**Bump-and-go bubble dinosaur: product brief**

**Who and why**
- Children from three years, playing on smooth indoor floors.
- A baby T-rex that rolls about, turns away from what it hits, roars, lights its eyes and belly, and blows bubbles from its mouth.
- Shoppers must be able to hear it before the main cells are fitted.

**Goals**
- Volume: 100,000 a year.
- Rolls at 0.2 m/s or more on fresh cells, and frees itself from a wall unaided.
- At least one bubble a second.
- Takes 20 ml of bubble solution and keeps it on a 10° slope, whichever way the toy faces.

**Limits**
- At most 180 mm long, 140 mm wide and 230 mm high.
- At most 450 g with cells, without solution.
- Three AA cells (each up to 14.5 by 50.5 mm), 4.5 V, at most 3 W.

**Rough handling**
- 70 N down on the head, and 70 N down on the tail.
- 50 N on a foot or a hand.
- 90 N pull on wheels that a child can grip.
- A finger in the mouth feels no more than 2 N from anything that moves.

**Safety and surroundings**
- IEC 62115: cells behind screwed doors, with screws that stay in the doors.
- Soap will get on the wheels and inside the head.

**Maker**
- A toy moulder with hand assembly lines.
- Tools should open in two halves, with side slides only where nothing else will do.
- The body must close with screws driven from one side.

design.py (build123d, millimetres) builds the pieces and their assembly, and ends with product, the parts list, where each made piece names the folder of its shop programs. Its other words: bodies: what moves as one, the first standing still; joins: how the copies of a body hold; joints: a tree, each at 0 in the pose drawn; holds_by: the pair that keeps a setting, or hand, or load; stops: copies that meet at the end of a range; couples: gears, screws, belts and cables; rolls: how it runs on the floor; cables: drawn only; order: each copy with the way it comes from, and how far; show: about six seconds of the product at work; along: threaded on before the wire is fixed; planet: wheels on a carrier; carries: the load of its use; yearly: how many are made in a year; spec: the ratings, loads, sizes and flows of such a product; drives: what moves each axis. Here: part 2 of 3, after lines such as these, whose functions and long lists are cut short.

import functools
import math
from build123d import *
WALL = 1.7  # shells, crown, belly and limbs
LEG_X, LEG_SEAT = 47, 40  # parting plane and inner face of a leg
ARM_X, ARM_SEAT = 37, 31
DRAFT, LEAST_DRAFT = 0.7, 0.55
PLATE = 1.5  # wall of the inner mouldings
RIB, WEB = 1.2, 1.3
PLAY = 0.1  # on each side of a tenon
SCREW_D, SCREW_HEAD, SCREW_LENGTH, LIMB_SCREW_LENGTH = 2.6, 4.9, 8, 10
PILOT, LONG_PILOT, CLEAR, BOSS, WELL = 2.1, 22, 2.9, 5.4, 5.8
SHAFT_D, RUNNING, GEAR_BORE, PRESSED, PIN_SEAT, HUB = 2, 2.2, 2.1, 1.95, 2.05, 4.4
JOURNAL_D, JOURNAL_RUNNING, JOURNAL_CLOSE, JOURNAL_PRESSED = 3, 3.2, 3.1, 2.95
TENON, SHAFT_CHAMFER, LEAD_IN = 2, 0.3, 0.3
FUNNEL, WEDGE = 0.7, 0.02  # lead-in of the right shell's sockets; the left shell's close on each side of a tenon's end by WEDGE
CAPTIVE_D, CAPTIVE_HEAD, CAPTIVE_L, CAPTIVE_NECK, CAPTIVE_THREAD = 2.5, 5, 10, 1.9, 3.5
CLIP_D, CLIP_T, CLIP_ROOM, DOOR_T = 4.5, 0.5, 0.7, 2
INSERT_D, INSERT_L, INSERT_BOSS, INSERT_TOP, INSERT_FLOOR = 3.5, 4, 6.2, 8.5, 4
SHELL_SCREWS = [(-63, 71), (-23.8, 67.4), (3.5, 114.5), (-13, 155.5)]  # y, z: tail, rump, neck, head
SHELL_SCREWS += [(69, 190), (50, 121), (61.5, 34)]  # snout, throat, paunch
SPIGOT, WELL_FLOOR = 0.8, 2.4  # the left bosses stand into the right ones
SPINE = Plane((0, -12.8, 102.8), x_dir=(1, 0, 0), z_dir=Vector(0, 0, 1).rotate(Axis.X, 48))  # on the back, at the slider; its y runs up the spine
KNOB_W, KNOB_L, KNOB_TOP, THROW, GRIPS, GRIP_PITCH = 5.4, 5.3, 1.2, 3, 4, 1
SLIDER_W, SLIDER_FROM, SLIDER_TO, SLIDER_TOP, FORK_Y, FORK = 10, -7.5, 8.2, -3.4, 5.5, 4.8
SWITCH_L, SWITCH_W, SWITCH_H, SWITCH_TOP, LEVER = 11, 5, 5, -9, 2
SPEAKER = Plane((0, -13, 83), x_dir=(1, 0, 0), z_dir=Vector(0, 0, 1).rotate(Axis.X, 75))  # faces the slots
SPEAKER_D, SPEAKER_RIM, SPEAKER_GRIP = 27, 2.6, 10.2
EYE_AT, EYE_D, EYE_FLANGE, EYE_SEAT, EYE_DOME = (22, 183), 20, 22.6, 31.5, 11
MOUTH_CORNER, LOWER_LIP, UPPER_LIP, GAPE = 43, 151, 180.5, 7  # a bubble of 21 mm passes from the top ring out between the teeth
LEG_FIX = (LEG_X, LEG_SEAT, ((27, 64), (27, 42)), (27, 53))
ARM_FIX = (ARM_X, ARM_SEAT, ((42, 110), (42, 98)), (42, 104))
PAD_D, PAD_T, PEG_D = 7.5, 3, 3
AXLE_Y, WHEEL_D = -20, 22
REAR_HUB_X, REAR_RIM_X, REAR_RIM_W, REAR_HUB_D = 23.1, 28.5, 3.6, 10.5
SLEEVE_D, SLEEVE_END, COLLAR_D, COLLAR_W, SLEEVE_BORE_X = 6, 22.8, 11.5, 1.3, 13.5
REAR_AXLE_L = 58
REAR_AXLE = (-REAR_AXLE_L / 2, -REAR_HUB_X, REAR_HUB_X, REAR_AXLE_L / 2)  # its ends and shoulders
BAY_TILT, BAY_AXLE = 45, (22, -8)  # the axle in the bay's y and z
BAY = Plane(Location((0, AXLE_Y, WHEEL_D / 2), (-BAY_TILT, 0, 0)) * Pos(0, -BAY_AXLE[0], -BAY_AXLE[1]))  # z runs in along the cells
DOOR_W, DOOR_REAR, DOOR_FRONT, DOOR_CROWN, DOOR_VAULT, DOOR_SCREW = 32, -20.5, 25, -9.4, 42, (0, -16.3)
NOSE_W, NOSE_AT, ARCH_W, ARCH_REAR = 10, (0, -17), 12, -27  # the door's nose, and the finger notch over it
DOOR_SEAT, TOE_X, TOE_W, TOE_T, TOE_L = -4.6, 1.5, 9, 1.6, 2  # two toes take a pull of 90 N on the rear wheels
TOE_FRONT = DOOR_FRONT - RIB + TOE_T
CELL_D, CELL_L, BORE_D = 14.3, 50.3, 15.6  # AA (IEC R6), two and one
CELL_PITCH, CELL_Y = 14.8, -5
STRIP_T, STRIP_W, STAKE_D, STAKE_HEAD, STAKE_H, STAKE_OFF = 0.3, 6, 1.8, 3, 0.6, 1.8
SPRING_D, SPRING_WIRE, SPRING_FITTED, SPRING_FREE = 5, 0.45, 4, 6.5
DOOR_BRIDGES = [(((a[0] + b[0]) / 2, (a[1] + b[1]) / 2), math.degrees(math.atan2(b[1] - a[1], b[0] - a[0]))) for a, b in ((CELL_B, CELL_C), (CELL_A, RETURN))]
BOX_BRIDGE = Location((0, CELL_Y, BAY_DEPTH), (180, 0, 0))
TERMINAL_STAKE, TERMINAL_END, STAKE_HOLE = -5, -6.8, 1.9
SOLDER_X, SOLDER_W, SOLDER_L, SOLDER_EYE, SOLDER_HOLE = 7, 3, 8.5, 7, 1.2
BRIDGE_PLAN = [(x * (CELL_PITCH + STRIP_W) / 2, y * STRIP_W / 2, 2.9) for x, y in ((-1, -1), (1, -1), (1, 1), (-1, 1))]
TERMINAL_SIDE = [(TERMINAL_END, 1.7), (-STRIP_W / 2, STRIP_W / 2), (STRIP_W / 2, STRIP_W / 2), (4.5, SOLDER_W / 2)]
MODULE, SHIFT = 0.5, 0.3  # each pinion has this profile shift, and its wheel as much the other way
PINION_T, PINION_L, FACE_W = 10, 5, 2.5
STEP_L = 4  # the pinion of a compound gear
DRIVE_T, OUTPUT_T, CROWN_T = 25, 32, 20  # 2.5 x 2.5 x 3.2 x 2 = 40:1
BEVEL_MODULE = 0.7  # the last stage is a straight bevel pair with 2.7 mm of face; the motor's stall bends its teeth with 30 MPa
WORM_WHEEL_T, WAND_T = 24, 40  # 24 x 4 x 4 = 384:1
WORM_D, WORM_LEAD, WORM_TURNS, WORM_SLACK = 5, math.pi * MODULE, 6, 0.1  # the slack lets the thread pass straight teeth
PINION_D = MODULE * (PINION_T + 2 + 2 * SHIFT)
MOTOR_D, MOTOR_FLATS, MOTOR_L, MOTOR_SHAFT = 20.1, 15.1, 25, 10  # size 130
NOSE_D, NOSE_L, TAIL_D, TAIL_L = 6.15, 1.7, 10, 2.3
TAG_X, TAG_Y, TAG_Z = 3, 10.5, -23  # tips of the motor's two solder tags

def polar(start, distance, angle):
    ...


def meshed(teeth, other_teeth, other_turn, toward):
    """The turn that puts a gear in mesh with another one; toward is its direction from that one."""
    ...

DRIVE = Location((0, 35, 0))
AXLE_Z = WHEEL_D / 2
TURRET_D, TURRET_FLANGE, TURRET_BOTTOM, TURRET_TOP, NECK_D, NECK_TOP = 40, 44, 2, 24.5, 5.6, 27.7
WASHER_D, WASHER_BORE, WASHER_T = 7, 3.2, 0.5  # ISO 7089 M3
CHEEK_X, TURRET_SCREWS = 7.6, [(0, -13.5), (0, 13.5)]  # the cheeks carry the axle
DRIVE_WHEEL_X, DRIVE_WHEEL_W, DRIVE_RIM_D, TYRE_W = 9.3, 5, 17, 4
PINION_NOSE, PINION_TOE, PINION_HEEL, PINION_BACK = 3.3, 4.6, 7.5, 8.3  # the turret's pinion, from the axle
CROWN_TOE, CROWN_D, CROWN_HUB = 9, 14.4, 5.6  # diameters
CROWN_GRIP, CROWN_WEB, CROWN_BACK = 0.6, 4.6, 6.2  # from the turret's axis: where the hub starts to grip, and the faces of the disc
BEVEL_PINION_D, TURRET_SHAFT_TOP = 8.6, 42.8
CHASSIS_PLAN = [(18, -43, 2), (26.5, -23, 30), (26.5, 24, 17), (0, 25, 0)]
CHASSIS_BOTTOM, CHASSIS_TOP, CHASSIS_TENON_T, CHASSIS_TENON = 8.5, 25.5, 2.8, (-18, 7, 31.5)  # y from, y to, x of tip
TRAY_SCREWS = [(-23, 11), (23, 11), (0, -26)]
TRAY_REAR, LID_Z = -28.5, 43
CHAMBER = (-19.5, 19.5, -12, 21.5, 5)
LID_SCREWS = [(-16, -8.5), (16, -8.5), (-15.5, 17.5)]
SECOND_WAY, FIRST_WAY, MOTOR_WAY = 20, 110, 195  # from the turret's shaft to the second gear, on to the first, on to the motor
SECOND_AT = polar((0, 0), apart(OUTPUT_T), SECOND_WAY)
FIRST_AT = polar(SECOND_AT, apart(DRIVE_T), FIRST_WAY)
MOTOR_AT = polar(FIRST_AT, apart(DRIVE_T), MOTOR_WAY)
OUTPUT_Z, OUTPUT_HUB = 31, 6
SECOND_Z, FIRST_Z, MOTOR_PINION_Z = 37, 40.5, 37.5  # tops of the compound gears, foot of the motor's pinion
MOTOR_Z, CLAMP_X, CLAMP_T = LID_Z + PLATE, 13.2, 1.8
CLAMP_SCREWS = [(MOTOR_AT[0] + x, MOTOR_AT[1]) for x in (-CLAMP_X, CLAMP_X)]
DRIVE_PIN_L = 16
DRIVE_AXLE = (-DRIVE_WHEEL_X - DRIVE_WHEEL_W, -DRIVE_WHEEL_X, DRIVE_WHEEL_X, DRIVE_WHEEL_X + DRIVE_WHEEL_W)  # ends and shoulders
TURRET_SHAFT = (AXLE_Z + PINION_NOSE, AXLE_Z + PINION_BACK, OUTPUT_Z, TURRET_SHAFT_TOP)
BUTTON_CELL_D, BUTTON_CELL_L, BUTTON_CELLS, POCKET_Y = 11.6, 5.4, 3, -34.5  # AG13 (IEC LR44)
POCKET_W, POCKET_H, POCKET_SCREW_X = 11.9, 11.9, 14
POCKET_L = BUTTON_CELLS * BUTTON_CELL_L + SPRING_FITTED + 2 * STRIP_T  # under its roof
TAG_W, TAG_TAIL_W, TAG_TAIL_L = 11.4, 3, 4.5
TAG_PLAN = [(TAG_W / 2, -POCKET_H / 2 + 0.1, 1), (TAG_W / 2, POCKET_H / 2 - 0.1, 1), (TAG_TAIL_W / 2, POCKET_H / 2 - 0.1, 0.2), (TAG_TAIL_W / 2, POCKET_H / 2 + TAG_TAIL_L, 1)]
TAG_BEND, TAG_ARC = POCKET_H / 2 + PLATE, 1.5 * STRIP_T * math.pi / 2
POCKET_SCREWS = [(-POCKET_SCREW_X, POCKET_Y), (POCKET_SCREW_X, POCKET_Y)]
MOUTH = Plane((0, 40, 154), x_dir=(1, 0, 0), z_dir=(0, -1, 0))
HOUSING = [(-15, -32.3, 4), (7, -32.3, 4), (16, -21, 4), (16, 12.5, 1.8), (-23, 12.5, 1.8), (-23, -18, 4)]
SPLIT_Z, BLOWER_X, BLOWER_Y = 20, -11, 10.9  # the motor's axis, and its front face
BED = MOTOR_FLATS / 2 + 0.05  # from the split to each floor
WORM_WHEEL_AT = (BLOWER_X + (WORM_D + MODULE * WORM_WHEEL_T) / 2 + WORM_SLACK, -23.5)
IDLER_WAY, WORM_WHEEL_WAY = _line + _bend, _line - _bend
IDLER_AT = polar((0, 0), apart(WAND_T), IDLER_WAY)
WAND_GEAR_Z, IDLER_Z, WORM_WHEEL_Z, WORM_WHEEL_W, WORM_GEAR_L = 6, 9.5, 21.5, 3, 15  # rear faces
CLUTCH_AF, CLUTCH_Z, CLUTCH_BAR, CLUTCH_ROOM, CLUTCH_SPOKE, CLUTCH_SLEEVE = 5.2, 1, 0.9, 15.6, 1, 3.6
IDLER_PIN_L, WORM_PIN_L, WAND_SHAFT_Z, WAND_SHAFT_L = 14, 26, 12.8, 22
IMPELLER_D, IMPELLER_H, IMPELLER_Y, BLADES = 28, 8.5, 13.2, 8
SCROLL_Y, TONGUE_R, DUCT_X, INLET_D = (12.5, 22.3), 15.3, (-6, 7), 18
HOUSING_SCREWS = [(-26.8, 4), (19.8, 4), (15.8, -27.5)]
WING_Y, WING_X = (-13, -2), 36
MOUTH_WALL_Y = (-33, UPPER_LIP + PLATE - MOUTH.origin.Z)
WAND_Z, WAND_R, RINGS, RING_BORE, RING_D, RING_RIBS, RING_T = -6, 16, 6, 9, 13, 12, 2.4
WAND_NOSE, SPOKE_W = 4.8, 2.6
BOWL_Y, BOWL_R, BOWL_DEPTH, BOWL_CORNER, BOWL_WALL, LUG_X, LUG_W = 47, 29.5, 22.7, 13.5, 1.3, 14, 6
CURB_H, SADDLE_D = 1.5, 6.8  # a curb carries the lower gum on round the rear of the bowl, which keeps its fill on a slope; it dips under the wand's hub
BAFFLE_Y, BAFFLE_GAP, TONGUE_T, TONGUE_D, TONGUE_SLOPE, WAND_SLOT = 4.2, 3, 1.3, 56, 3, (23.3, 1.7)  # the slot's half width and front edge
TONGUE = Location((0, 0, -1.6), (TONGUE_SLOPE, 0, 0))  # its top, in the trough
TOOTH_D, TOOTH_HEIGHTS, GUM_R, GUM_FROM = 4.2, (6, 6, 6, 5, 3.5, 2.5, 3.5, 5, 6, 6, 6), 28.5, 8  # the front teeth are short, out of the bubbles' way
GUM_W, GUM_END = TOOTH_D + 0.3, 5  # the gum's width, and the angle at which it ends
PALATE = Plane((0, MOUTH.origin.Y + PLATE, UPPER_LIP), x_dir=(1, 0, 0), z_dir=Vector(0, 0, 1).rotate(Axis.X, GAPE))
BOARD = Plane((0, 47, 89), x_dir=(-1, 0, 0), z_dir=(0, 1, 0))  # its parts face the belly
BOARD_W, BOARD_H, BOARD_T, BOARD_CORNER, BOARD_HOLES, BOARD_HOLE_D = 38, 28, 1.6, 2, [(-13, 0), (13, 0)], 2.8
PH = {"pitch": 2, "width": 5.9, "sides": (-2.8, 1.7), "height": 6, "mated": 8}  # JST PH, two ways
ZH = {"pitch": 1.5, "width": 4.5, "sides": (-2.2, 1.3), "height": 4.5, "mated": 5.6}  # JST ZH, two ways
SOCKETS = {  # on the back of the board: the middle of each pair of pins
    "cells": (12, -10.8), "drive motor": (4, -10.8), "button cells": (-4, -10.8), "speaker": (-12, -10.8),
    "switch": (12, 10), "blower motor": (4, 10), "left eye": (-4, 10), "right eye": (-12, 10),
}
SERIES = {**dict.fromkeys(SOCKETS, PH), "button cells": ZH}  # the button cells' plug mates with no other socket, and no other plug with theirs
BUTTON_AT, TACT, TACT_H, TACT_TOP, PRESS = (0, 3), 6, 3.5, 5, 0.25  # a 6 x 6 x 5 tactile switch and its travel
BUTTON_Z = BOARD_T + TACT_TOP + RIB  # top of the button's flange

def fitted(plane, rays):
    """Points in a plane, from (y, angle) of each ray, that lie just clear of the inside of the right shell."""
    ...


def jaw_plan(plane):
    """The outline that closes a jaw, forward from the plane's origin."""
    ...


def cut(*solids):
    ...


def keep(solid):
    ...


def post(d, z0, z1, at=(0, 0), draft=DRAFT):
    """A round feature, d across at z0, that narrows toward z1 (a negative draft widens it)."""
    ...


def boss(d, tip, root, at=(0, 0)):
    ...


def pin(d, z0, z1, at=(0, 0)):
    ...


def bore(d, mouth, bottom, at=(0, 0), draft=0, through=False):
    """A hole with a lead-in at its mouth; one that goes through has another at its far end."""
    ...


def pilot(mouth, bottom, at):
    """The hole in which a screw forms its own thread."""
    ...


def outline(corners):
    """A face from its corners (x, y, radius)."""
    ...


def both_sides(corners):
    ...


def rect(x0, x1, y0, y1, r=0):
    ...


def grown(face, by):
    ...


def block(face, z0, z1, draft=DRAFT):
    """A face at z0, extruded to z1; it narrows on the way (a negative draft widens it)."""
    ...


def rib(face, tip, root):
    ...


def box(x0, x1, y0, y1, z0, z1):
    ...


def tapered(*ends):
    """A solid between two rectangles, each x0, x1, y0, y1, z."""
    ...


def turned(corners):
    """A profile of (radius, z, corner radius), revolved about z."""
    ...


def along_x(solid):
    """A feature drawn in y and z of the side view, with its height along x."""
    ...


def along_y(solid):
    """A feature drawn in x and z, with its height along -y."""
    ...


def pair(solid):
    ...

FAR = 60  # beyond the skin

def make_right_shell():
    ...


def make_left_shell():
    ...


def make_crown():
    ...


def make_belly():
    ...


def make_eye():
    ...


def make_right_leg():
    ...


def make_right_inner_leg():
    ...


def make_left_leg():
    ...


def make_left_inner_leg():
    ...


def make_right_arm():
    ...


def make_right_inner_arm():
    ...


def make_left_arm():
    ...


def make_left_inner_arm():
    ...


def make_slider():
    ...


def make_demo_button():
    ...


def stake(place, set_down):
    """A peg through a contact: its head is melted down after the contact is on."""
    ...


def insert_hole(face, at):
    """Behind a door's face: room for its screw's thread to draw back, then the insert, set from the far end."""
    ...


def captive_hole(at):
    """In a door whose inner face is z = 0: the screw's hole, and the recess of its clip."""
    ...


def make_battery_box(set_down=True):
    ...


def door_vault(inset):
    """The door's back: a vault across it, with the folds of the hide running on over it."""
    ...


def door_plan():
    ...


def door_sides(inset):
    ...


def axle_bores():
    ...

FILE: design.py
def make_battery_door(set_down=True):
    (y, z), r, side = BAY_AXLE, SLEEVE_D / 2, DOOR_W / 2
    collar = turned([(0, -COLLAR_W - 0.3, 0), (COLLAR_D / 2, -COLLAR_W, 0), (COLLAR_D / 2, -0.2, 0), (0, 0.1, 0)])
    under, top = PLATE + PLAY, PLATE + PLAY + TOE_T
    toe = outline([(TOE_FRONT - TOE_T, 0, 0), (TOE_FRONT, 0, 0), (TOE_FRONT, under, 0.3), (TOE_FRONT + TOE_L, under, 0), (TOE_FRONT + TOE_L, top, 0.6), (TOE_FRONT - TOE_T, top, 0.8)])
    with BuildPart() as p:
        add([block(door_plan(), 0, DOOR_CROWN - 1), post(NOSE_W, 0, DOOR_CROWN - 1, NOSE_AT)])
        keep(door_vault(0))
        fillet(p.faces().sort_by(Axis.Z)[0].edges(), 1)
        keep(door_sides(0))
        add(tapered((-side - 0.02, side + 0.02, y - r - 0.15, y + r + 0.15, 0), (-side - 0.12, side + 0.12, y - r - 0.05, y + r + 0.05, z)))  # saddle of the sleeve
        cut((block(grown(door_plan(), -RIB), 0, DOOR_CROWN - 1) & door_vault(WALL) & door_sides(RIB)) - box(-FAR, FAR, y - r, FAR, DOOR_CROWN, z + r + 0.1))
        add([along_x(pin(SLEEVE_D, 1 - SLEEVE_END, SLEEVE_END - 1, BAY_AXLE)), *pair(along_x(Pos(y, z, SLEEVE_END) * collar))])
        cut(*axle_bores(), along_x(pin(JOURNAL_RUNNING, -SLEEVE_BORE_X, SLEEVE_BORE_X, BAY_AXLE)))
        cut(rib(rect(-SLEEVE_BORE_X, SLEEVE_BORE_X, y - JOURNAL_RUNNING / 2, y + JOURNAL_RUNNING / 2), z, z + r + 0.2))
        for middle, angle in DOOR_BRIDGES:
            place = Location((*middle, DOOR_SEAT), angle)
            add(place * rib(rect(-CELL_PITCH / 2 - 2, CELL_PITCH / 2 + 2, -1, 1), 0, -5) & door_vault(WALL / 2))
            add([stake(place * Pos(x, 0), set_down) for x in (-STAKE_OFF, STAKE_OFF)])
        # A wall across the door keeps what comes in at the toes from the cells.
        add(rib(rect(0.6 - side, side - 0.6, DOOR_FRONT - 5.7 - RIB, DOOR_FRONT - 5.7), 0, DOOR_CROWN) & door_vault(WALL / 2) & door_sides(RIB / 2))
        add(boss(SCREW_HEAD + 2.7, 0, DOOR_CROWN, DOOR_SCREW) & door_vault(WALL / 2))
        cut(boss(CAPTIVE_HEAD + 0.4, -DOOR_T, DOOR_CROWN - 1, DOOR_SCREW), captive_hole(DOOR_SCREW))
        add(pair(along_x(block(toe, TOE_X, TOE_X + TOE_W, 0))))  # they hook over the box's rim
        add(pair(tapered((TOE_X, TOE_X + TOE_W, DOOR_FRONT - 0.5, TOE_FRONT, 0), (TOE_X + 0.1, TOE_X + TOE_W - 0.1, DOOR_FRONT - 0.5, DOOR_FRONT - 0.1, z))))
    return p.part


def make_bridge_contact():
    with BuildPart() as p:
        with BuildSketch():
            add(outline(BRIDGE_PLAN))
            with Locations((-STAKE_OFF, 0), (STAKE_OFF, 0)):
                Circle(STAKE_HOLE / 2, mode=Mode.SUBTRACT)
        extrude(amount=STRIP_T)
    return p.part


def make_terminal_contact():
    root = SOLDER_X - STRIP_T  # where the lug starts to bend
    side = [*TERMINAL_SIDE, (root, SOLDER_W / 2)]
    with BuildPart() as p:
        with BuildSketch():
            Polygon(*((x, -y) for x, y in side), *side[::-1], align=None)
            with Locations((TERMINAL_STAKE, 0)):
                Circle(STAKE_HOLE / 2, mode=Mode.SUBTRACT)
        extrude(amount=STRIP_T)
        revolve(p.faces().sort_by(Axis.X)[-1], Axis((root, 0, -STRIP_T), (0, 1, 0)), 90)
        add(box(SOLDER_X, SOLDER_X + STRIP_T, -SOLDER_W / 2, SOLDER_W / 2, -STRIP_T, -SOLDER_L))
        cut(along_x(pin(SOLDER_HOLE, SOLDER_X, SOLDER_X + STRIP_T, (0, -SOLDER_EYE))))
    return p.part


def make_button_cell_contact(set_down=True):
    """Its tail goes through the roof of the pocket, and is then bent over the end wall."""
    with BuildPart() as p:
        with BuildSketch():
            add(both_sides(TAG_PLAN))
        extrude(amount=STRIP_T)
        if set_down:
            about = Axis((0, TAG_BEND, -STRIP_T), (-1, 0, 0))
            root, tail = p.part & box(-FAR, FAR, -FAR, TAG_BEND, 0, STRIP_T), p.part & box(-FAR, FAR, TAG_BEND + TAG_ARC, FAR, 0, STRIP_T)
            add(root, mode=Mode.REPLACE)
            add([Solid.revolve(root.faces().sort_by(Axis.Y)[-1], 90, about), tail.moved(Pos(0, -TAG_ARC)).rotate(about, 90)])
    return p.part


def make_contact_spring():
    with BuildPart() as p:
        with BuildSketch():
            Circle(SPRING_D / 2)
            Circle(SPRING_D / 2 - SPRING_WIRE, mode=Mode.SUBTRACT)
        extrude(amount=SPRING_FITTED)
    return p.part


def make_rear_wheel():
    r, mid, half = WHEEL_D / 2, REAR_RIM_X - REAR_HUB_X, REAR_RIM_W / 2
    with BuildPart() as p:
        with BuildSketch(Plane.XZ):
            add(outline([
                (0, 0, 0), (REAR_HUB_D / 2 - 0.1, 0, 0), (REAR_HUB_D / 2, mid - half, 0.5),  # hub
                (r, mid - half, half - 0.1), (r, mid + half, half - 0.1), (r - 3, mid + half, 0.5),  # rim
                (r - 3.6, mid + 0.2, 0.5), (4, mid + 0.2, 0.5), (3.2, mid + half, 0.5), (0, mid + half, 0),  # dish and cap
            ]))
        revolve(axis=Axis.Z)
        cut(post(REAR_HUB_D - 2.6, 0, mid - 1.4) - boss(HUB, 0, mid))
        cut(bore(PRESSED, 0, REAR_AXLE_L / 2 - REAR_HUB_X + 0.2))
    return p.part


def shaft(length):
    with BuildPart() as p:
        Cylinder(SHAFT_D / 2, length, align=(Align.CENTER, Align.CENTER, Align.MIN))
        chamfer(p.edges().filter_by(GeomType.CIRCLE), SHAFT_CHAMFER)
    return p.part


def stepped_profile(z0, z1, z2, z3):
    """Radius and height along a shaft from z0 to z3, whose journal lies between z1 and z2."""
    r, big, c = SHAFT_D / 2, JOURNAL_D / 2, SHAFT_CHAMFER
    end = lambda tip, shoulder, way: [(0, tip), (r - c, tip), (r, tip + way * c), (r, shoulder), (big - c / 2, shoulder), (big, shoulder + way * c)]
    return end(z0, z1, 1) + end(z3, z2, -1)[::-1]


def stepped_shaft(steps):
    with BuildPart() as p:
        with BuildSketch(Plane.XZ):
            Polygon(*stepped_profile(*steps), align=None)
        revolve(axis=Axis.Z)
    return p.part


def make_rear_axle():
    return stepped_shaft(REAR_AXLE)


# ---------------------------------------------------------------- gears
def teeth_plan(teeth, shift):
    """Involute teeth of 20 degrees, the first on x; the wheels carry most of the backlash."""
    pitch = MODULE * teeth / 2
    base, root, tip = pitch * math.cos(math.radians(20)), pitch + (shift - 1.25) * MODULE, pitch + (shift + 1) * MODULE
    involute = lambda r: math.sqrt(max(r / base, 1) ** 2 - 1) - math.acos(min(base / r, 1))
    thick = MODULE * (math.pi / 2 + 2 * shift * math.tan(math.radians(20))) - (0.03 if teeth == PINION_T else 0.08)
    flank = lambda r, k, side: polar((0, 0), r, 360 * k / teeth + side * math.degrees(thick / 2 / pitch + involute(pitch) - involute(r)))
    foot, edges = max(base, root + 0.05), []
    for k in range(teeth):
        for side in (-1, 1):
            edges += [Edge.make_line(flank(root, k, side), flank(foot, k, side)), Edge.make_three_point_arc(*(flank(r, k, side) for r in (foot, (foot + tip) / 2, tip)))]
        edges += [Edge.make_line(flank(tip, k, -1), flank(tip, k, 1)), Edge.make_line(flank(root, k, 1), flank(root, k + 1, -1))]
    return Face(Wire(edges))


def toothed(teeth, z0, z1):
    shift = {PINION_T: SHIFT, WORM_WHEEL_T: 0}.get(teeth, -SHIFT)
    return block(teeth_plan(teeth, shift), z0, z1, 0)


def make_pinion():
    r = PINION_D / 2
    with BuildPart() as p:
        add(toothed(PINION_T, 0, PINION_L))
        keep(turned([(0, 0, 0), (r - 0.8, 0, 0), (r + 0.2, 1, 0), (r + 0.2, PINION_L, 0), (0, PINION_L, 0)]))  # the teeth lead into mesh
        cut(bore(PRESSED, 0, PINION_L, through=True))
    return p.part


def compound_gear(teeth):
    with BuildPart() as p:
        add(toothed(teeth, 0, -FACE_W))
        add(toothed(PINION_T, -FACE_W, -FACE_W - STEP_L))
        cut(bore(GEAR_BORE, -FACE_W - STEP_L, 0))
    return p.part


def make_drive_gear():
    return compound_gear(DRIVE_T)


def make_wand_idler():
    return compound_gear(WAND_T)


def make_output_gear():
    with BuildPart() as p:
        add(toothed(OUTPUT_T, 0, -FACE_W))
        add(post(HUB, -FACE_W, -OUTPUT_HUB))
        cut(bore(PRESSED, 0, -OUTPUT_HUB, through=True))
    return p.part


def make_wand_gear():
    """Free on its shaft. Two springy bars lie on the flats of the clutch hub, and let go at about 15 mN m when a finger stops or turns the wand."""
    end = SPLIT_Z - BED - PLATE - 0.2 - WAND_GEAR_Z
    with BuildPart() as p:
        add(toothed(WAND_T, 0, -FACE_W))
        with BuildSketch():
            Circle(CLUTCH_ROOM / 2)
            with GridLocations(0, CLUTCH_AF + CLUTCH_BAR, 1, 2):
                Rectangle(CLUTCH_ROOM, CLUTCH_BAR, mode=Mode.SUBTRACT)
        extrude(amount=-FACE_W, mode=Mode.SUBTRACT)
        add(box(-CLUTCH_ROOM / 2, CLUTCH_ROOM / 2, -CLUTCH_SLEEVE / 2 - 0.05, CLUTCH_SLEEVE / 2 + 0.05, 0, -CLUTCH_SPOKE))
        add(boss(CLUTCH_SLEEVE - 0.1, end, 0))
        cut(bore(GEAR_BORE, -CLUTCH_SPOKE, end))
    return p.part


def make_clutch_hub():
    length, flats = WAND_GEAR_Z - CLUTCH_SPOKE - PLAY - CLUTCH_Z, 2
    with BuildPart() as p:
        with BuildSketch():
            RegularPolygon(CLUTCH_AF / 2, 6, major_radius=False)
        extrude(amount=-flats)
        chamfer(p.faces().sort_by(Axis.Z)[-1].edges(), LEAD_IN / 2)
        add(post(HUB, -flats, -length))
        cut(bore(PRESSED, 0, -length, through=True))
    return p.part


def make_worm_gear():
    with BuildPart() as p:
        add(toothed(WORM_WHEEL_T, 0, -WORM_WHEEL_W))
        add(boss(PINION_D + 0.1, STEP_L - WORM_GEAR_L, -WORM_WHEEL_W))
        add(toothed(PINION_T, STEP_L - WORM_GEAR_L, -WORM_GEAR_L))
        cut(bore(GEAR_BORE, -WORM_GEAR_L, 0))
    return p.part


def bevel_cone(teeth, mate, shift):
    """Straight bevel teeth on their root cone, with the apex at the origin, longer both ways than the gear. Each is an involute on the back cone."""
    m, cone = BEVEL_MODULE, math.atan2(teeth, mate)
    along, across = Vector(math.sin(cone), 0, math.cos(cone)), Vector(math.cos(cone), 0, -math.sin(cone))
    distance, pitch = m * math.hypot(teeth, mate) / 2, m * teeth / 2 / math.cos(cone)
    base, root, tip = pitch * math.cos(math.radians(20)), pitch + (shift - 1.25) * m, pitch + (shift + 1) * m
    involute = lambda r: math.sqrt(max(r / base, 1) ** 2 - 1) - math.acos(min(base / r, 1))
    thick = m * (math.pi / 2 + 2 * shift * math.tan(math.radians(20))) - (0.05 if teeth < mate else 0.12)
    foot = max(base, root)
    flank = [polar((0, 0), r, math.degrees(thick / 2 / pitch + involute(pitch) - involute(r))) for r in (foot, (foot + tip) / 2, tip)]
    spot = lambda r, t, size: (along * distance + across * (r - pitch) + Vector(0, t, 0)) * size

    def section(size):
        sunk, left, right = [spot(root - m / 2, side * flank[0][1], size) for side in (-1, 1)], *([spot(r, side * t, size) for r, t in flank] for side in (-1, 1))
        lines = [(sunk[0], left[0]), (left[2], right[2]), (right[0], sunk[1]), (sunk[1], sunk[0])]
        return Wire([Edge.make_three_point_arc(*left), Edge.make_three_point_arc(*right), *(Edge.make_line(*ends) for ends in lines)])

    tooth, rim = Solid.make_loft([section(0.5), section(1.25)], True), spot(root, 0, 1.4)
    return turned([(0, 0, 0), (rim.X, rim.Z, 0), (0, rim.Z, 0)]).fuse(*(tooth.rotate(Axis.Z, 360 * k / teeth) for k in range(teeth)))


def make_turret_pinion():
    with BuildPart() as p:
        add(bevel_cone(PINION_T, CROWN_T, SHIFT))
        keep(post(BEVEL_PINION_D, PINION_HEEL, PINION_TOE))
        add([post(HUB - 0.8, PINION_TOE, PINION_NOSE), post(HUB, PINION_HEEL, PINION_BACK)])
        cut(bore(PRESSED, PINION_NOSE, PINION_BACK, through=True))
    return p.part


def make_crown_gear():
    ends_of_hub = (PLAY - CHEEK_X, CHEEK_X)  # the back of the hub bears on a cheek, and keeps the teeth in mesh
    with BuildPart() as p:
        add(bevel_cone(CROWN_T, PINION_T, -SHIFT))
        keep(post(CROWN_D, CROWN_BACK, 0))
        cut(boss(CROWN_TOE, CROWN_WEB, -1))
        add([post(CROWN_HUB, CROWN_WEB, ends_of_hub[0]), post(CROWN_HUB, CROWN_BACK, ends_of_hub[1])])
        cut(boss(JOURNAL_RUNNING, CROWN_GRIP, ends_of_hub[0]), bore(JOURNAL_PRESSED, CROWN_GRIP, ends_of_hub[1]))
    return p.part


def make_worm():
    root, tip = WORM_D / 2 - 1.25 * MODULE, WORM_D / 2 + MODULE
    crest, flank = 40, 360 * (tip - root) * math.tan(math.radians(20)) / WORM_LEAD  # degrees of a turn
    rises = [[polar((0, 0), tip - (tip - root) * k / 6, side * (crest + flank * k / 6)) for k in range(7)] for side in (-1, 1)]
    lands = [Edge.make_three_point_arc(rises[0][k], (x, 0), rises[1][k]) for k, x in ((0, tip), (-1, -root))]
    section = Face(Wire([*(Edge.make_spline(points) for points in rises), *lands]))
    turn = Solid.extrude_linear_with_rotation(section, (0, 0, 0), (0, 0, WORM_LEAD), 360)  # right hand, one start
    with BuildPart() as p:
        with Locations([(0, 0, k * WORM_LEAD) for k in range(WORM_TURNS)]):
            add(turn, clean=False)
        add(pin(PRESSED, 0, WORM_TURNS * WORM_LEAD), mode=Mode.SUBTRACT, clean=False)
    return p.part


# ---------------------------------------------------------------- drive unit
def chassis_plan():
    return both_sides(CHASSIS_PLAN)


def pocket(grow=0.0):
    """Room of the three button cells, open below."""
    roof = CHASSIS_BOTTOM + POCKET_H + grow
    return rib(rect(-POCKET_L / 2 - grow, POCKET_L / 2 + grow, POCKET_Y - POCKET_W / 2 - grow, POCKET_Y + POCKET_W / 2 + grow), roof, CHASSIS_BOTTOM + (0.2 if grow else 0))


def make_chassis():
    floor, roof = CHASSIS_BOTTOM + PLATE, CHASSIS_BOTTOM + POCKET_H
    (y0, y1, tip), root, under = CHASSIS_TENON, CHASSIS_PLAN[1][0] - 1.2, CHASSIS_TOP - CHASSIS_TENON_T
    tenon = outline([(root, under, 0), (tip - 1, under, 0), (tip, under + 1, 0), (tip, CHASSIS_TOP, 0), (root, CHASSIS_TOP, 0)])
    with BuildPart() as p:
        add(block(chassis_plan(), CHASSIS_TOP, CHASSIS_BOTTOM))
        cut(block(grown(chassis_plan(), -PLATE), CHASSIS_TOP, floor))
        add(pair(along_y(block(tenon, -y0, -y1, 0))))
        add(pocket(PLATE))
        add([boss(BOSS, CHASSIS_TOP, floor, at) for at in TRAY_SCREWS])
        add([boss(INSERT_BOSS, CHASSIS_BOTTOM + INSERT_TOP, floor, at) for at in POCKET_SCREWS])
        cut(pocket(), pin(TURRET_D + 2, CHASSIS_BOTTOM, floor))
        cut(*(pilot(CHASSIS_TOP, floor, at) for at in TRAY_SCREWS), *(insert_hole(CHASSIS_BOTTOM, at) for at in POCKET_SCREWS))
        cut(*pair(box(POCKET_L / 2 - RIB, POCKET_L / 2, POCKET_Y - TAG_TAIL_W / 2 - PLAY, POCKET_Y + TAG_TAIL_W / 2 + PLAY, roof, roof + PLATE)))
    return p.part


def make_button_cell_door():
    with BuildPart() as p:
        with BuildSketch():
            RectangleRounded(2 * POCKET_SCREW_X + 7.6, POCKET_W + 2, 4)
        extrude(amount=-DOOR_T)
        cut(*(captive_hole((x, 0)) for x, _ in POCKET_SCREWS))
    return p.part


def cheeks(tip, root):
    return [c & pin(TURRET_D - PLATE, tip, root) for c in pair(rib(rect(CHEEK_X + 0.1, CHEEK_X + 1.4, -TURRET_D / 2, TURRET_D / 2), tip, root))]


def cheek_bearings():
    return along_x(pin(JOURNAL_RUNNING, -DRIVE_WHEEL_X, DRIVE_WHEEL_X, (0, AXLE_Z)))


def make_turret():
    ceiling, foot = TURRET_TOP - PLATE, AXLE_Z + PINION_BACK + PLAY
    with BuildPart() as p:
        add(post(TURRET_D, AXLE_Z, TURRET_TOP))
        fillet(p.faces().sort_by(Axis.Z)[-1].edges(), 1.5)
        add([pin(TURRET_FLANGE, AXLE_Z, AXLE_Z + 1.3), boss(NECK_D, NECK_TOP, TURRET_TOP)])
        cut(post(TURRET_D - 2.8, AXLE_Z, ceiling))
        add([*cheeks(AXLE_Z, ceiling), boss(NECK_D, foot, ceiling), *(boss(BOSS, AXLE_Z, ceiling, at) for at in TURRET_SCREWS)])
        add(rib(rect(-CHEEK_X - 0.5, CHEEK_X + 0.5, -RIB / 2, RIB / 2), foot + 0.5, ceiling))  # takes the load from the neck to the cheeks
        cut(cheek_bearings(), bore(JOURNAL_CLOSE, foot, NECK_TOP, through=True), *(pilot(AXLE_Z, ceiling, at) for at in TURRET_SCREWS))
    return p.part


def make_turret_cover():
    floor = TURRET_BOTTOM + 1.3
    with BuildPart() as p:
        add(post(TURRET_D, AXLE_Z, TURRET_BOTTOM))
        fillet(p.faces().sort_by(Axis.Z)[0].edges(), 1.2)
        cut(post(TURRET_D - 2.8, AXLE_Z, floor))
        add([*cheeks(AXLE_Z, floor), *(boss(SCREW_HEAD + 2.9, AXLE_Z, floor, at) for at in TURRET_SCREWS)])
        cut(cheek_bearings(), *pair(box(DRIVE_WHEEL_X - 0.1, DRIVE_WHEEL_X + DRIVE_WHEEL_W + 0.6, -9.6, 9.6, TURRET_BOTTOM, floor)))
        for at in TURRET_SCREWS:
            cut(boss(SCREW_HEAD + 0.5, AXLE_Z - PLATE, TURRET_BOTTOM, at), pin(CLEAR, AXLE_Z - PLATE, AXLE_Z, at))
    return p.part


def make_drive_wheel():
    flange = DRIVE_WHEEL_W - TYRE_W
    with BuildPart() as p:
        add([pin(DRIVE_RIM_D + 1.6, 0, flange), post(DRIVE_RIM_D, flange, DRIVE_WHEEL_W, draft=LEAST_DRAFT)])
        cut(post(DRIVE_RIM_D - 2.6, DRIVE_WHEEL_W, 1.3) - boss(HUB, DRIVE_WHEEL_W, 0))
        cut(bore(PRESSED, 0, DRIVE_WHEEL_W, through=True))
    return p.part


def make_tyre():
    seat = DRIVE_RIM_D / 2 - 0.25  # stretched on by 3 %
    with BuildPart() as p:
        with BuildSketch():
            Circle(WHEEL_D / 2)
        extrude(amount=TYRE_W)
        fillet(p.edges().filter_by(GeomType.CIRCLE), 1.2)
        Hole(seat)
    return p.part


def make_drive_axle():
    return stepped_shaft(DRIVE_AXLE)


def make_turret_shaft():
    return stepped_shaft(TURRET_SHAFT)


def make_gear_tray():
    floor, seats = CHASSIS_TOP + PLATE, [(at, top - FACE_W - STEP_L - 0.2) for at, top in ((SECOND_AT, SECOND_Z), (FIRST_AT, FIRST_Z))]
    thrust = NECK_TOP + WASHER_T
    with BuildPart() as p:
        add(block(chassis_plan(), CHASSIS_TOP, floor, 0) & box(-FAR, FAR, TRAY_REAR, FAR, 0, FAR))
        add(rib(rect(*CHAMBER), LID_Z, floor) - block(grown(rect(*CHAMBER), -RIB), LID_Z, floor))
        add([boss(BOSS, LID_Z, floor, at) for at in LID_SCREWS])
        add([boss(WASHER_D + 3.2, thrust + PLATE, floor), boss(NECK_D, OUTPUT_Z - 0.2, floor)])
        x0, x1, y0, y1, _ = CHAMBER  # a cross of ribs takes the turret's load to the walls
        add([rib(rect(*ends), floor + 3.2, floor) for ends in ((x0 + 0.5, x1 - 0.5, -RIB / 2, RIB / 2), (-RIB / 2, RIB / 2, y0 + 0.5, y1 - 0.5))])
        add([boss(HUB, z, floor, at) for at, z in seats])
        cut(bore(WASHER_D + 0.6, CHASSIS_TOP, thrust, draft=LEAST_DRAFT), bore(JOURNAL_CLOSE, thrust, OUTPUT_Z))
        cut(*(bore(PIN_SEAT, z, floor, at) for at, z in seats))
        cut(*(pilot(LID_Z, floor, at) for at in LID_SCREWS), *(pin(CLEAR, CHASSIS_TOP, floor, at) for at in TRAY_SCREWS))
    return p.part


def make_gear_lid():
    top = MOTOR_Z + MOTOR_L
    with BuildPart() as p:
        add(block(rect(*CHAMBER), LID_Z, MOTOR_Z, 0))
        add([boss(HUB, z + 0.2, LID_Z, at) for at, z in (((0, 0), OUTPUT_Z + OUTPUT_HUB), (SECOND_AT, SECOND_Z), (FIRST_AT, FIRST_Z))])
        cut(post(MODULE * (DRIVE_T + 2) + 0.6, SECOND_Z, FIRST_Z + 0.2, FIRST_AT))  # room for the first gear
        add([post(BOSS - 0.2, top, MOTOR_Z, at, -LEAST_DRAFT) for at in CLAMP_SCREWS])
        for side in (-1, 1):  # a rib at each flat of the motor
            y = MOTOR_AT[1] + side * (MOTOR_FLATS / 2 + 0.75)
            add(rib(rect(MOTOR_AT[0] - 6, MOTOR_AT[0] + 6, y - 0.55, y + 0.55), MOTOR_Z + 9, MOTOR_Z))
        cut(bore(NOSE_D + 0.15, MOTOR_Z, LID_Z, MOTOR_AT), bore(GEAR_BORE, OUTPUT_Z + OUTPUT_HUB + 0.2, LID_Z))
        cut(*(bore(PIN_SEAT, z + 0.2, LID_Z + 0.2, at) for at, z in ((SECOND_AT, SECOND_Z), (FIRST_AT, FIRST_Z))))
        cut(*(pin(CLEAR, LID_Z, MOTOR_Z, at) for at in LID_SCREWS), *(pilot(top, top - LONG_PILOT, at) for at in CLAMP_SCREWS))
    return p.part

def make_motor_clamp():
    with BuildPart() as p:
        with BuildSketch():
            add(both_sides([(0, -7.6, 12), (CLAMP_X + 3.2, -2.8, 2.4), (CLAMP_X + 3.2, 2.8, 2.4), (0, 7.6, 12)]))
            Circle(TAIL_D / 2 + PLAY, mode=Mode.SUBTRACT)
            with Locations((-CLAMP_X, 0), (CLAMP_X, 0)):
                Circle(CLEAR / 2, mode=Mode.SUBTRACT)
        extrude(amount=CLAMP_T)
    return p.part


# ---------------------------------------------------------------- bubble unit
def upright(solid, x=BLOWER_X):
    """A feature drawn about z, stood along the blower's axis."""
    return Location((x, 0, SPLIT_Z), (-90, 0, 0)) * solid


def scroll(way, grow=0.0):
    """Room of the impeller in the front (-1) or rear (1) housing: two arcs that open out into the duct."""
    y0, y1, (x0, x1) = SCROLL_Y[0] - grow, SCROLL_Y[1] + grow, DUCT_X
    draw = block(rect(-FAR, FAR, y0, y1), SPLIT_Z, SPLIT_Z + way * SPLIT_Z)
    if way > 0:
        left = BLOWER_X - TONGUE_R
        return upright(pin(x1 - left + 2 * grow, 0, FAR), (left + x1) / 2) & draw
    return (upright(pin(2 * (TONGUE_R + grow), 0, FAR)) + block(rect(x0 - grow, x1 + grow, 0, FAR), SPLIT_Z, 0)) & draw


def housing_room(way, grow=0.0):
    return block(grown(outline(HOUSING), grow - PLATE), SPLIT_Z, SPLIT_Z + way * (BED + grow), LEAST_DRAFT)


def gear_room(grow=0.0):
    return block(grown(outline(HOUSING), grow - PLATE), SPLIT_Z - BED - PLATE + grow, 0, -LEAST_DRAFT)


def air_inlet():
    return upright(pin(INLET_D, SCROLL_Y[1] - 1, SCROLL_Y[1] + PLATE + 1))


def housing_half(way):
    """What both halves of the blower share: walls, the motor's cradle, the scroll and three ears."""
    floor, shelf = SPLIT_Z + way * BED, BLOWER_Y - MOTOR_L - 0.2
    wing = both_sides([(WING_X, SPLIT_Z, 0), (WING_X, SPLIT_Z + PLATE - 0.6, 0), (WING_X - 1, SPLIT_Z + PLATE, 0)])
    with BuildPart() as p:
        add(block(outline(HOUSING), SPLIT_Z, floor + PLATE if way > 0 else 0, LEAST_DRAFT))
        add(scroll(way, PLATE))
        for x, y in HOUSING_SCREWS:
            add(pin(7, SPLIT_Z, SPLIT_Z + way * PLATE, (x, y)) + box(*sorted((x, x / 2)), y - 3.5, y + 3.5, SPLIT_Z, SPLIT_Z + way * PLATE))
        if way > 0:
            add(along_y(block(wing, -WING_Y[0], -WING_Y[1], 0)))
        cut(housing_room(way), scroll(way), air_inlet())
        add(rib(rect(HOUSING[4][0] + 1, BLOWER_X + 6.5, shelf - 1.3, shelf), SPLIT_Z, floor))
        cut(upright(pin(NOSE_D + 0.15, BLOWER_Y - 1, SCROLL_Y[0] + 0.5)), upright(pin(TAIL_D + 0.2, shelf - 2, shelf + 1)))
        cut(*(pin(CLEAR, SPLIT_Z - PLATE, SPLIT_Z + PLATE, at) for at in HOUSING_SCREWS))
    return p.part


def make_blower_front():
    floor = SPLIT_Z - BED
    with BuildPart() as p:
        add(housing_half(-1))
        cut(gear_room())
        add([boss(HUB, IDLER_Z + 0.2, floor - PLATE, IDLER_AT), boss(HUB, IDLER_PIN_L + RIB, floor, IDLER_AT)])
        cut(bore(PIN_SEAT, IDLER_Z + 0.2, IDLER_PIN_L, IDLER_AT), pin(RUNNING, floor - PLATE, floor), pin(PINION_D + 1.2, floor - PLATE, floor, WORM_WHEEL_AT))
    return p.part


def make_blower_rear():
    floor, tail = SPLIT_Z + BED, BLOWER_Y - MOTOR_L
    with BuildPart() as p:
        add(housing_half(1))
        add(boss(HUB, WORM_WHEEL_Z + 0.2, floor, WORM_WHEEL_AT))
        cut(bore(PIN_SEAT, WORM_WHEEL_Z + 0.2, WORM_PIN_L + 0.2, WORM_WHEEL_AT), box(BLOWER_X - 5, BLOWER_X + 5, tail, tail + 4.6, floor, floor + PLATE))  # window for the motor's tags
    return p.part


def make_mouth_wall():
    y0, y1 = MOUTH_WALL_Y
    right = fitted(MOUTH.offset(-PLATE), [(y0 + (y1 - y0) * k / 12, 0) for k in range(13)])
    left = [Vector(-q.X, q.Y) for q in right]
    plan = Face(Wire([Edge.make_spline(right), Edge.make_spline(left), Edge.make_line(right[0], left[0]), Edge.make_line(right[-1], left[-1])]))
    lip, (x0, x1) = LOWER_LIP - MOUTH.origin.Z, DUCT_X
    seats = [(IDLER_AT, IDLER_Z - FACE_W - STEP_L - 0.2), (WORM_WHEEL_AT, WORM_WHEEL_Z - WORM_GEAR_L - 0.2)]
    with BuildPart() as p:
        add(block(plan, 0, -PLATE, 0))
        add(MOUTH.location.inverse() * (PALATE * Pos(0, -0.5) * block(jaw_plan(Plane(PALATE.location * Pos(0, -0.5, PLATE))), 0, PLATE, 0)))
        add([boss(BOSS, SPLIT_Z - PLATE, 0, at) for at in HOUSING_SCREWS])
        add([boss(HUB + 0.6, 0.8, 0), *(boss(HUB, z, 0, at) for at, z in seats)])
        cut(bore(RUNNING, 0.8, -PLATE), *(bore(PIN_SEAT, z, 0, at) for at, z in seats), *(pilot(SPLIT_Z - PLATE, 0, at) for at in HOUSING_SCREWS))
        bay = (x1 - x0 + 1) / 3  # the grille: three slots before the duct
        cut(*(block(rect(x0 + k * bay + 0.1, x0 + (k + 1) * bay - 1.1, SCROLL_Y[0] + 0.2, SCROLL_Y[1] - 0.6, 1), -PLATE, 0, 0) for k in range(3)))
        cut(*pair(box(LUG_X - PLAY, LUG_X + LUG_W + PLAY, lip - PLATE - PLAY, lip + PLAY, -PLATE, 0)))
    return p.part


def bowl(inset):
    r, back = BOWL_R - inset, MOUTH.origin.Y + PLATE - BOWL_Y + inset
    whole = turned([(0, 0, 0), (r, 0, 0), (r - 0.9, inset - BOWL_DEPTH, BOWL_CORNER - inset), (0, inset - BOWL_DEPTH, 0)])
    return whole & block(rect(-FAR, FAR, back, FAR), 0, -BOWL_DEPTH - 1, LEAST_DRAFT)


def curb():
    """It stands on the bowl's wall, from one end of the lower gum round the rear to the other."""
    back, end = MOUTH.origin.Y + PLATE - BOWL_Y, polar((0, 0), GUM_R, GUM_END)[1] - GUM_W / 2 - PLAY
    outer, inner = (pin(2 * (BOWL_R - inset), 0, CURB_H) & box(-FAR, FAR, back + inset, end, 0, CURB_H) for inset in (0, BOWL_WALL))
    return outer - inner


def wand_saddle():
    """Room for the wand's hub, over the bowl's rear wall."""
    wall = BOWL_Y - MOUTH.origin.Y
    return along_y(pin(SADDLE_D, wall, wall - 2 * PLATE - BOWL_WALL, (0, MOUTH.origin.Z - LOWER_LIP)))


def make_trough():
    back = MOUTH.origin.Y + PLATE
    plans = [rect(*sorted((side * BAFFLE_GAP / 2, side * FAR)), BAFFLE_Y, BAFFLE_Y + 1) for side in (-1, 1)] + [rect(-0.5, 0.5, BAFFLE_Y + 1 + BAFFLE_GAP, FAR)]
    baffles = [block(plan, 0, -BOWL_DEPTH, -LEAST_DRAFT) - TONGUE * box(-2 * FAR, 2 * FAR, -FAR, 2 * FAR, -TONGUE_T, FAR) for plan in plans]  # the tongue lies on them
    with BuildPart() as p:
        add(Pos(0, back - BOWL_Y) * block(jaw_plan(Plane((0, back, LOWER_LIP - PLATE / 2))), 0, -PLATE, 0))
        add(bowl(0))
        cut(bowl(BOWL_WALL).cut(*baffles))
        add(curb())
        cut(wand_saddle())
        add(pair(box(LUG_X, LUG_X + LUG_W, back - BOWL_Y - PLATE, back - BOWL_Y, -PLATE, 0)))
    return p.part


def make_tongue():
    x, y = WAND_SLOT
    with BuildPart() as p:
        with BuildSketch():
            Circle(TONGUE_D / 2)
            add(rect(-FAR, FAR, -FAR, MOUTH.origin.Y + PLATE - BOWL_Y + 1.4), mode=Mode.SUBTRACT)
            add(rect(-x, x, -FAR, y, 1.5), mode=Mode.SUBTRACT)
        extrude(amount=-TONGUE_T)
    return p.part


def make_teeth():
    tooth = lambda h: turned([(0, 0, 0), (TOOTH_D / 2, 0, 0), (TOOTH_D / 2 - 0.5, h / 2, 4), (1, h, 0.9), (0, h, 0)])
    step = (180 - 2 * GUM_FROM) / (len(TOOTH_HEIGHTS) - 1)
    with BuildPart() as p:
        with BuildSketch():
            SlotArc(Edge.make_circle(GUM_R, start_angle=GUM_END, end_angle=180 - GUM_END), GUM_W)
        extrude(amount=RIB)
        add([Pos(*polar((0, 0), GUM_R, GUM_FROM + k * step), RIB) * tooth(h) for k, h in enumerate(TOOTH_HEIGHTS)])
    return p.part


def make_wand():
    ring = pin(RING_D - 1.4, -0.5, 0.5) - pin(RING_BORE, -0.5, 0.5)
    ring += [Rot(0, 0, 360 * (k + 0.5) / RING_RIBS) * box(RING_BORE / 2 + 0.05, RING_D / 2, -0.45, 0.45, -RING_T / 2, RING_T / 2) for k in range(RING_RIBS)]
    hub = -PLATE - 0.3 - WAND_Z
    with BuildPart() as p:
        add([pin(11, -0.8, 0.8), post(HUB + 0.4, 0.8, hub), turned([(0, 0, 0), (HUB / 2 + 0.2, 0, 0), (HUB / 2, -WAND_NOSE, 1.2), (0, -WAND_NOSE, 0)])])  # the disc is the drip ring
        with PolarLocations(0, RINGS, 90):
            add(box(5, WAND_R - RING_BORE / 2 - 0.6, -SPOKE_W / 2, SPOKE_W / 2, -0.8, 0.8))
        with PolarLocations(WAND_R, RINGS, 90):
            add(ring)
        cut(bore(PRESSED, hub, WAND_SHAFT_Z - WAND_SHAFT_L - WAND_Z - 0.2))
    return p.part


def make_impeller():
    with BuildPart() as p:
        add([pin(IMPELLER_D, 0, 1.1), post(HUB + 0.4, 0, IMPELLER_H - 1)])
        with PolarLocations(0, BLADES):
            add(block(rect(6, IMPELLER_D / 2 - 0.1, -0.55, 0.55), 1.1, IMPELLER_H))
        cut(bore(PRESSED, 0, IMPELLER_H - 1, through=True))
    return p.part


def make_wand_shaft():
    return shaft(WAND_SHAFT_L)


def make_sound_board():
    with BuildPart() as p:
        with BuildSketch():
            RectangleRounded(BOARD_W, BOARD_H, BOARD_CORNER)
            with Locations(BOARD_HOLES):
                Circle(BOARD_HOLE_D / 2, mode=Mode.SUBTRACT)
        extrude(amount=BOARD_T)
    return p.part


# ---------------------------------------------------------------- bought parts
def screw(shank, head):
    """A pan head with a cross recess, on a shank of that profile."""
    with BuildPart() as p:
        add(turned([*((r, z, 0) for r, z in shank), (head / 2, 0, 0), (head / 2, 2.16, 1.1), (0, 2.16, 0)]))
        for angle in (0, 90):
            cut(Rot(0, 0, angle) * along_y(block(outline([(-1.3, 2.2, 0), (1.3, 2.2, 0), (0.4, 0.8, 0), (-0.4, 0.8, 0)]), -0.25, 0.25, 0)))
    return p.part


def tapping_screw(length):
    return screw([(0, -length), (0.25, -length), (SCREW_D / 2, 2.08 - length), (SCREW_D / 2, 0)], SCREW_HEAD)


def make_screw():
    return tapping_screw(SCREW_LENGTH)


def make_limb_screw():
    return tapping_screw(LIMB_SCREW_LENGTH)


def make_captive_screw():
    r, neck, step = CAPTIVE_D / 2, CAPTIVE_NECK / 2, CAPTIVE_THREAD - CAPTIVE_L
    return screw([(0, -CAPTIVE_L), (r - LEAD_IN, -CAPTIVE_L), (r, LEAD_IN - CAPTIVE_L), (r, step), (neck, step), (neck, 0)], CAPTIVE_HEAD)


def make_screw_clip():
    with BuildPart() as p:
        add(pin(CLIP_D, 0, CLIP_T))
        cut(pin(CAPTIVE_NECK, 0, CLIP_T), box(0, CLIP_D, -0.84, 0.84, 0, CLIP_T))
    return p.part


def make_insert():
    with BuildPart() as p:
        add(pin(INSERT_D, 0, -INSERT_L))
        cut(pin(CAPTIVE_D, 0, -INSERT_L))
    return p.part


def make_thrust_washer():
    with BuildPart() as p:
        add(pin(WASHER_D, 0, WASHER_T))
        cut(pin(WASHER_BORE, 0, WASHER_T))
    return p.part


def plug_nose(series, grip=0.0):
    """What enters a socket: the plug's body, which holds by friction on its ends, and its key."""
    x, (y0, y1), mouth = series["width"] / 2 - 0.5 + grip, series["sides"], -series["height"]
    return box(-x, x, y0 + 0.5, y1 - 0.5, -1.5, mouth) + box(-0.5, 0.5, y1 - 0.5, y1, -2.5, mouth)


def make_socket(series=PH):
    """It stands under the board. Its two pins aren't drawn"""
    with BuildPart() as p:
        add(box(-series["width"] / 2, series["width"] / 2, *series["sides"], 0, -series["height"]))
        cut(plug_nose(series))
    return p.part


def make_plug(series=PH):
    with BuildPart() as p:
        add([plug_nose(series, WEDGE), box(-series["width"] / 2, series["width"] / 2, *series["sides"], -series["height"], -series["mated"])])
    return p.part


def make_demo_socket():
    return make_socket(ZH)


def make_demo_plug():
    return make_plug(ZH)


def make_motor():
    with BuildPart() as p:
        add(pin(MOTOR_D, 0, -MOTOR_L) & box(-MOTOR_D, MOTOR_D, -MOTOR_FLATS / 2, MOTOR_FLATS / 2, -MOTOR_L, 0))
        add([pin(NOSE_D, 0, NOSE_L), pin(TAIL_D, -MOTOR_L, -MOTOR_L - TAIL_L), box(-4.25, 4.25, 0, MOTOR_FLATS / 2 + 1.4, -MOTOR_L, -MOTOR_L + 4)])
        add(pair(box(TAG_X - 0.8, TAG_X + 0.8, 0, TAG_Y, TAG_Z - 0.15, TAG_Z + 0.15)))
        cut(pin(SHAFT_D + 0.06, NOSE_L, -MOTOR_L - TAIL_L))
    return p.part


def motor_shaft(behind):
    with BuildPart() as p:
        add(pin(SHAFT_D, MOTOR_SHAFT, -behind))
    return p.part


def make_aa_cell():
    with BuildPart() as p:
        add(pin(CELL_D, 0, CELL_L - 1.2))
        chamfer(p.edges().filter_by(GeomType.CIRCLE), 0.45)
        add(pin(5.1, CELL_L - 1.2, CELL_L))
    return p.part


def make_button_cell():
    with BuildPart() as p:
        add([pin(BUTTON_CELL_D, 0, BUTTON_CELL_L - 0.4), pin(9, 0, BUTTON_CELL_L)])
    return p.part


def make_led():
    with BuildPart() as p:
        add(turned([(0, 0, 0), (2.9, 0, 0), (2.9, 1, 0), (2.5, 1, 0), (2.5, 8.6, 2.4), (0, 8.6, 0)]))
        add(pair(box(1, 1.5, -0.25, 0.25, -4, 0)))
    return p.part


def make_speaker():
    r = SPEAKER_D / 2
    with BuildPart() as p:
        add(turned([(0, -1, 0), (4, -1.8, 0), (r - 1.5, -0.6, 0), (r - 1.5, 0, 0), (r, 0, 0), (r, -SPEAKER_RIM, 0), (9.6, -SPEAKER_RIM, 0), (6.5, -3.6, 0), (6.5, -5.5, 0), (0, -5.5, 0)]))
        add(pair(box(2, 4, 7, 9, -3.8, -2.5)))  # solder pads
    return p.part


def make_slide_switch():
    with BuildPart() as p:
        add(box(-SWITCH_W / 2, SWITCH_W / 2, -SWITCH_L / 2, SWITCH_L / 2, -SWITCH_H, 0))
        add([box(-0.4, 0.4, y - 0.25, y + 0.25, -SWITCH_H - 3.5, -SWITCH_H) for y in (-THROW, 0, THROW)])
        cut(box(-LEVER / 2 - 0.05, LEVER / 2 + 0.05, -(THROW + LEVER) / 2, (THROW + LEVER) / 2, -2, 0))
    return p.part


def make_switch_lever():
    with BuildPart() as p:
        add(box(-LEVER / 2, LEVER / 2, -LEVER / 2, LEVER / 2, -2, SLIDER_TOP - RIB - SWITCH_TOP - 0.1))
    return p.part


def make_push_switch():
    with BuildPart() as p:
        add(box(-TACT / 2, TACT / 2, -TACT / 2, TACT / 2, 0, TACT_H))
        add([leg for y in (-2.25, 2.25) for leg in pair(box(TACT / 2, TACT / 2 + 1.5, y - 0.35, y + 0.35, 0, 0.3))])
        cut(pin(3.6, 1.5, TACT_H))
    return p.part


def make_push_switch_plunger():
    with BuildPart() as p:
        add(pin(3.5, 1.5 + PRESS, TACT_TOP))
    return p.part


# ---------------------------------------------------------------- where things lie
def on_x(x, y, z, way=1):
    """A place whose z runs along x."""
    return Location((x, y, z), (0, 90 * way, 0))


def downward(x, y, z):
    return Location((x, y, z), (180, 0, 0))


def point(place, x=0, y=0, z=0):
    return [round(v, 3) for v in (place * Pos(x, y, z)).position]


def way(place, x=0, y=0, z=1):
    return [round(b - a, 4) for a, b in zip(place.position, (place * Pos(x, y, z)).position)]


AT_BAY, AT_MOUTH, AT_SPINE, AT_BOARD, AT_SPEAKER = (plane.location for plane in (BAY, MOUTH, SPINE, BOARD, SPEAKER))
SECOND_TURN = meshed(PINION_T, OUTPUT_T, 0, SECOND_WAY)
FIRST_TURN = meshed(PINION_T, DRIVE_T, SECOND_TURN, FIRST_WAY)
MOTOR_TURN = meshed(PINION_T, DRIVE_T, FIRST_TURN, MOTOR_WAY)
WORM_WHEEL_TURN = 180 / WORM_WHEEL_T  # a gap faces the worm's crest
IDLER_TURN = meshed(WAND_T, PINION_T, WORM_WHEEL_TURN, WORM_WHEEL_WAY + 180)
WAND_GEAR_TURN = meshed(WAND_T, PINION_T, IDLER_TURN, IDLER_WAY + 180)
AT_DRIVE_MOTOR = DRIVE * downward(*MOTOR_AT, MOTOR_Z)
AT_BLOWER = AT_MOUTH * Location((BLOWER_X, 0, SPLIT_Z), (-90, 0, 0))  # z up along the motor
AT_BLOWER_MOTOR = AT_BLOWER * Location((0, 0, BLOWER_Y), 180)
AT_SWITCH = AT_SPINE * Pos(0, FORK_Y + THROW / 2, SWITCH_TOP)
AT_PUSH = AT_BOARD * Pos(*BUTTON_AT, BOARD_T)
AT_EYES = [on_x(side * EYE_SEAT, *EYE_AT, side) for side in (1, -1)]
AT_POCKET = DRIVE * Pos(0, POCKET_Y, CHASSIS_BOTTOM + POCKET_H / 2)
AT_TAGS = [AT_POCKET * Plane((side * POCKET_L / 2, 0, 0), x_dir=(0, -side, 0), z_dir=(-side, 0, 0)).location for side in (1, -1)]
AT_CAPTIVES = [AT_BAY * Pos(*DOOR_SCREW), *(DRIVE * Pos(*at, CHASSIS_BOTTOM) for at in POCKET_SCREWS)]  # on the doors' inner faces
AT_SOCKETS = [AT_BOARD * Pos(*at) for name, at in SOCKETS.items() if SERIES[name] is PH]
AT_DEMO_SOCKET = AT_BOARD * Pos(*SOCKETS["button cells"])
AT_TROUGH = Pos(0, BOWL_Y, LOWER_LIP)
CELL_FOOT = DOOR_SEAT + STRIP_T  # on the door's contacts
WORM_FOOT = WORM_WHEEL_AT[1] - WORM_TURNS * WORM_LEAD / 2

if __name__ == "__main__":
    tapping, long_tapping, drive_gear, motor = make_screw(), make_limb_screw(), make_drive_gear(), make_motor()
    bridge, terminal, spring, cell, button_cell = make_bridge_contact(), make_terminal_contact(), make_contact_spring(), make_aa_cell(), make_button_cell()
    eye, led, teeth, tag, drive_pin = make_eye(), make_led(), make_teeth(), make_button_cell_contact(), shaft(DRIVE_PIN_L)
    rear_wheel, drive_wheel, tyre = make_rear_wheel(), make_drive_wheel(), make_tyre()
    captive, clip, insert, socket, plug = make_captive_screw(), make_screw_clip(), make_insert(), make_socket(), make_plug()
    assembly = Compound(children=[
        Location() * make_left_shell(),  # Left shell-1
        Location() * make_right_shell(),  # Right shell-1
        Location() * make_crown(),  # Crown-1
        Location() * make_belly(),  # Belly-1
        *[place * eye for place in AT_EYES],  # Eye
        *[place * Pos(0, 0, -1) * Rot(0, 0, 90) * led for place in AT_EYES],  # Eye lamp
        Pos(LEG_X, 0, 0) * make_right_leg(),  # Right leg-1
        Pos(LEG_X, 0, 0) * make_right_inner_leg(),  # Right inner leg-1
        Pos(-LEG_X, 0, 0) * make_left_leg(),  # Left leg-1
        Pos(-LEG_X, 0, 0) * make_left_inner_leg(),  # Left inner leg-1
        Pos(ARM_X, 0, 0) * make_right_arm(),  # Right arm-1
        Pos(ARM_X, 0, 0) * make_right_inner_arm(),  # Right inner arm-1
        Pos(-ARM_X, 0, 0) * make_left_arm(),  # Left arm-1
        Pos(-ARM_X, 0, 0) * make_left_inner_arm(),  # Left inner arm-1
        *[on_x(side * (seat - PAD_T), *at, -side) * long_tapping for side in (1, -1) for _, seat, screws, _ in (LEG_FIX, ARM_FIX) for at in screws],  # Limb screw
        *[on_x(WELL_FLOOR, *at) * tapping for at in SHELL_SCREWS],  # Shell screw
        AT_SPINE * make_slider(),  # Slider-1
        AT_SWITCH * make_slide_switch(),  # Slide switch-1
        AT_SWITCH * Pos(0, -THROW / 2, 0) * make_switch_lever(),  # Slide switch lever-1
        AT_SPEAKER * make_speaker(),  # Speaker-1
        AT_BOARD * make_sound_board(),  # Sound board-1
        *[AT_BOARD * downward(*at, 0) * tapping for at in BOARD_HOLES],  # Board screw
        *[place * socket for place in AT_SOCKETS],  # Socket
        *[place * plug for place in AT_SOCKETS],  # Plug
        AT_DEMO_SOCKET * make_demo_socket(),  # Demo socket-1
        AT_DEMO_SOCKET * make_demo_plug(),  # Demo plug-1
        AT_PUSH * make_push_switch(),  # Push switch-1
        AT_PUSH * make_push_switch_plunger(),  # Push switch plunger-1
        AT_BOARD * Pos(*BUTTON_AT, BUTTON_Z) * make_demo_button(),  # Demo button-1
        AT_BAY * make_battery_box(),  # Battery box-1
        AT_BAY * make_battery_door(),  # Battery door-1
        AT_CAPTIVES[0] * downward(0, 0, -DOOR_T) * captive,  # Door screw-1
        *[place * Pos(0, 0, PLAY - CLIP_ROOM) * clip for place in AT_CAPTIVES],  # Screw clip
        *[place * Pos(0, 0, INSERT_TOP) * insert for place in AT_CAPTIVES],  # Insert
        AT_BAY * BOX_BRIDGE * bridge,  # Bridge contact-1
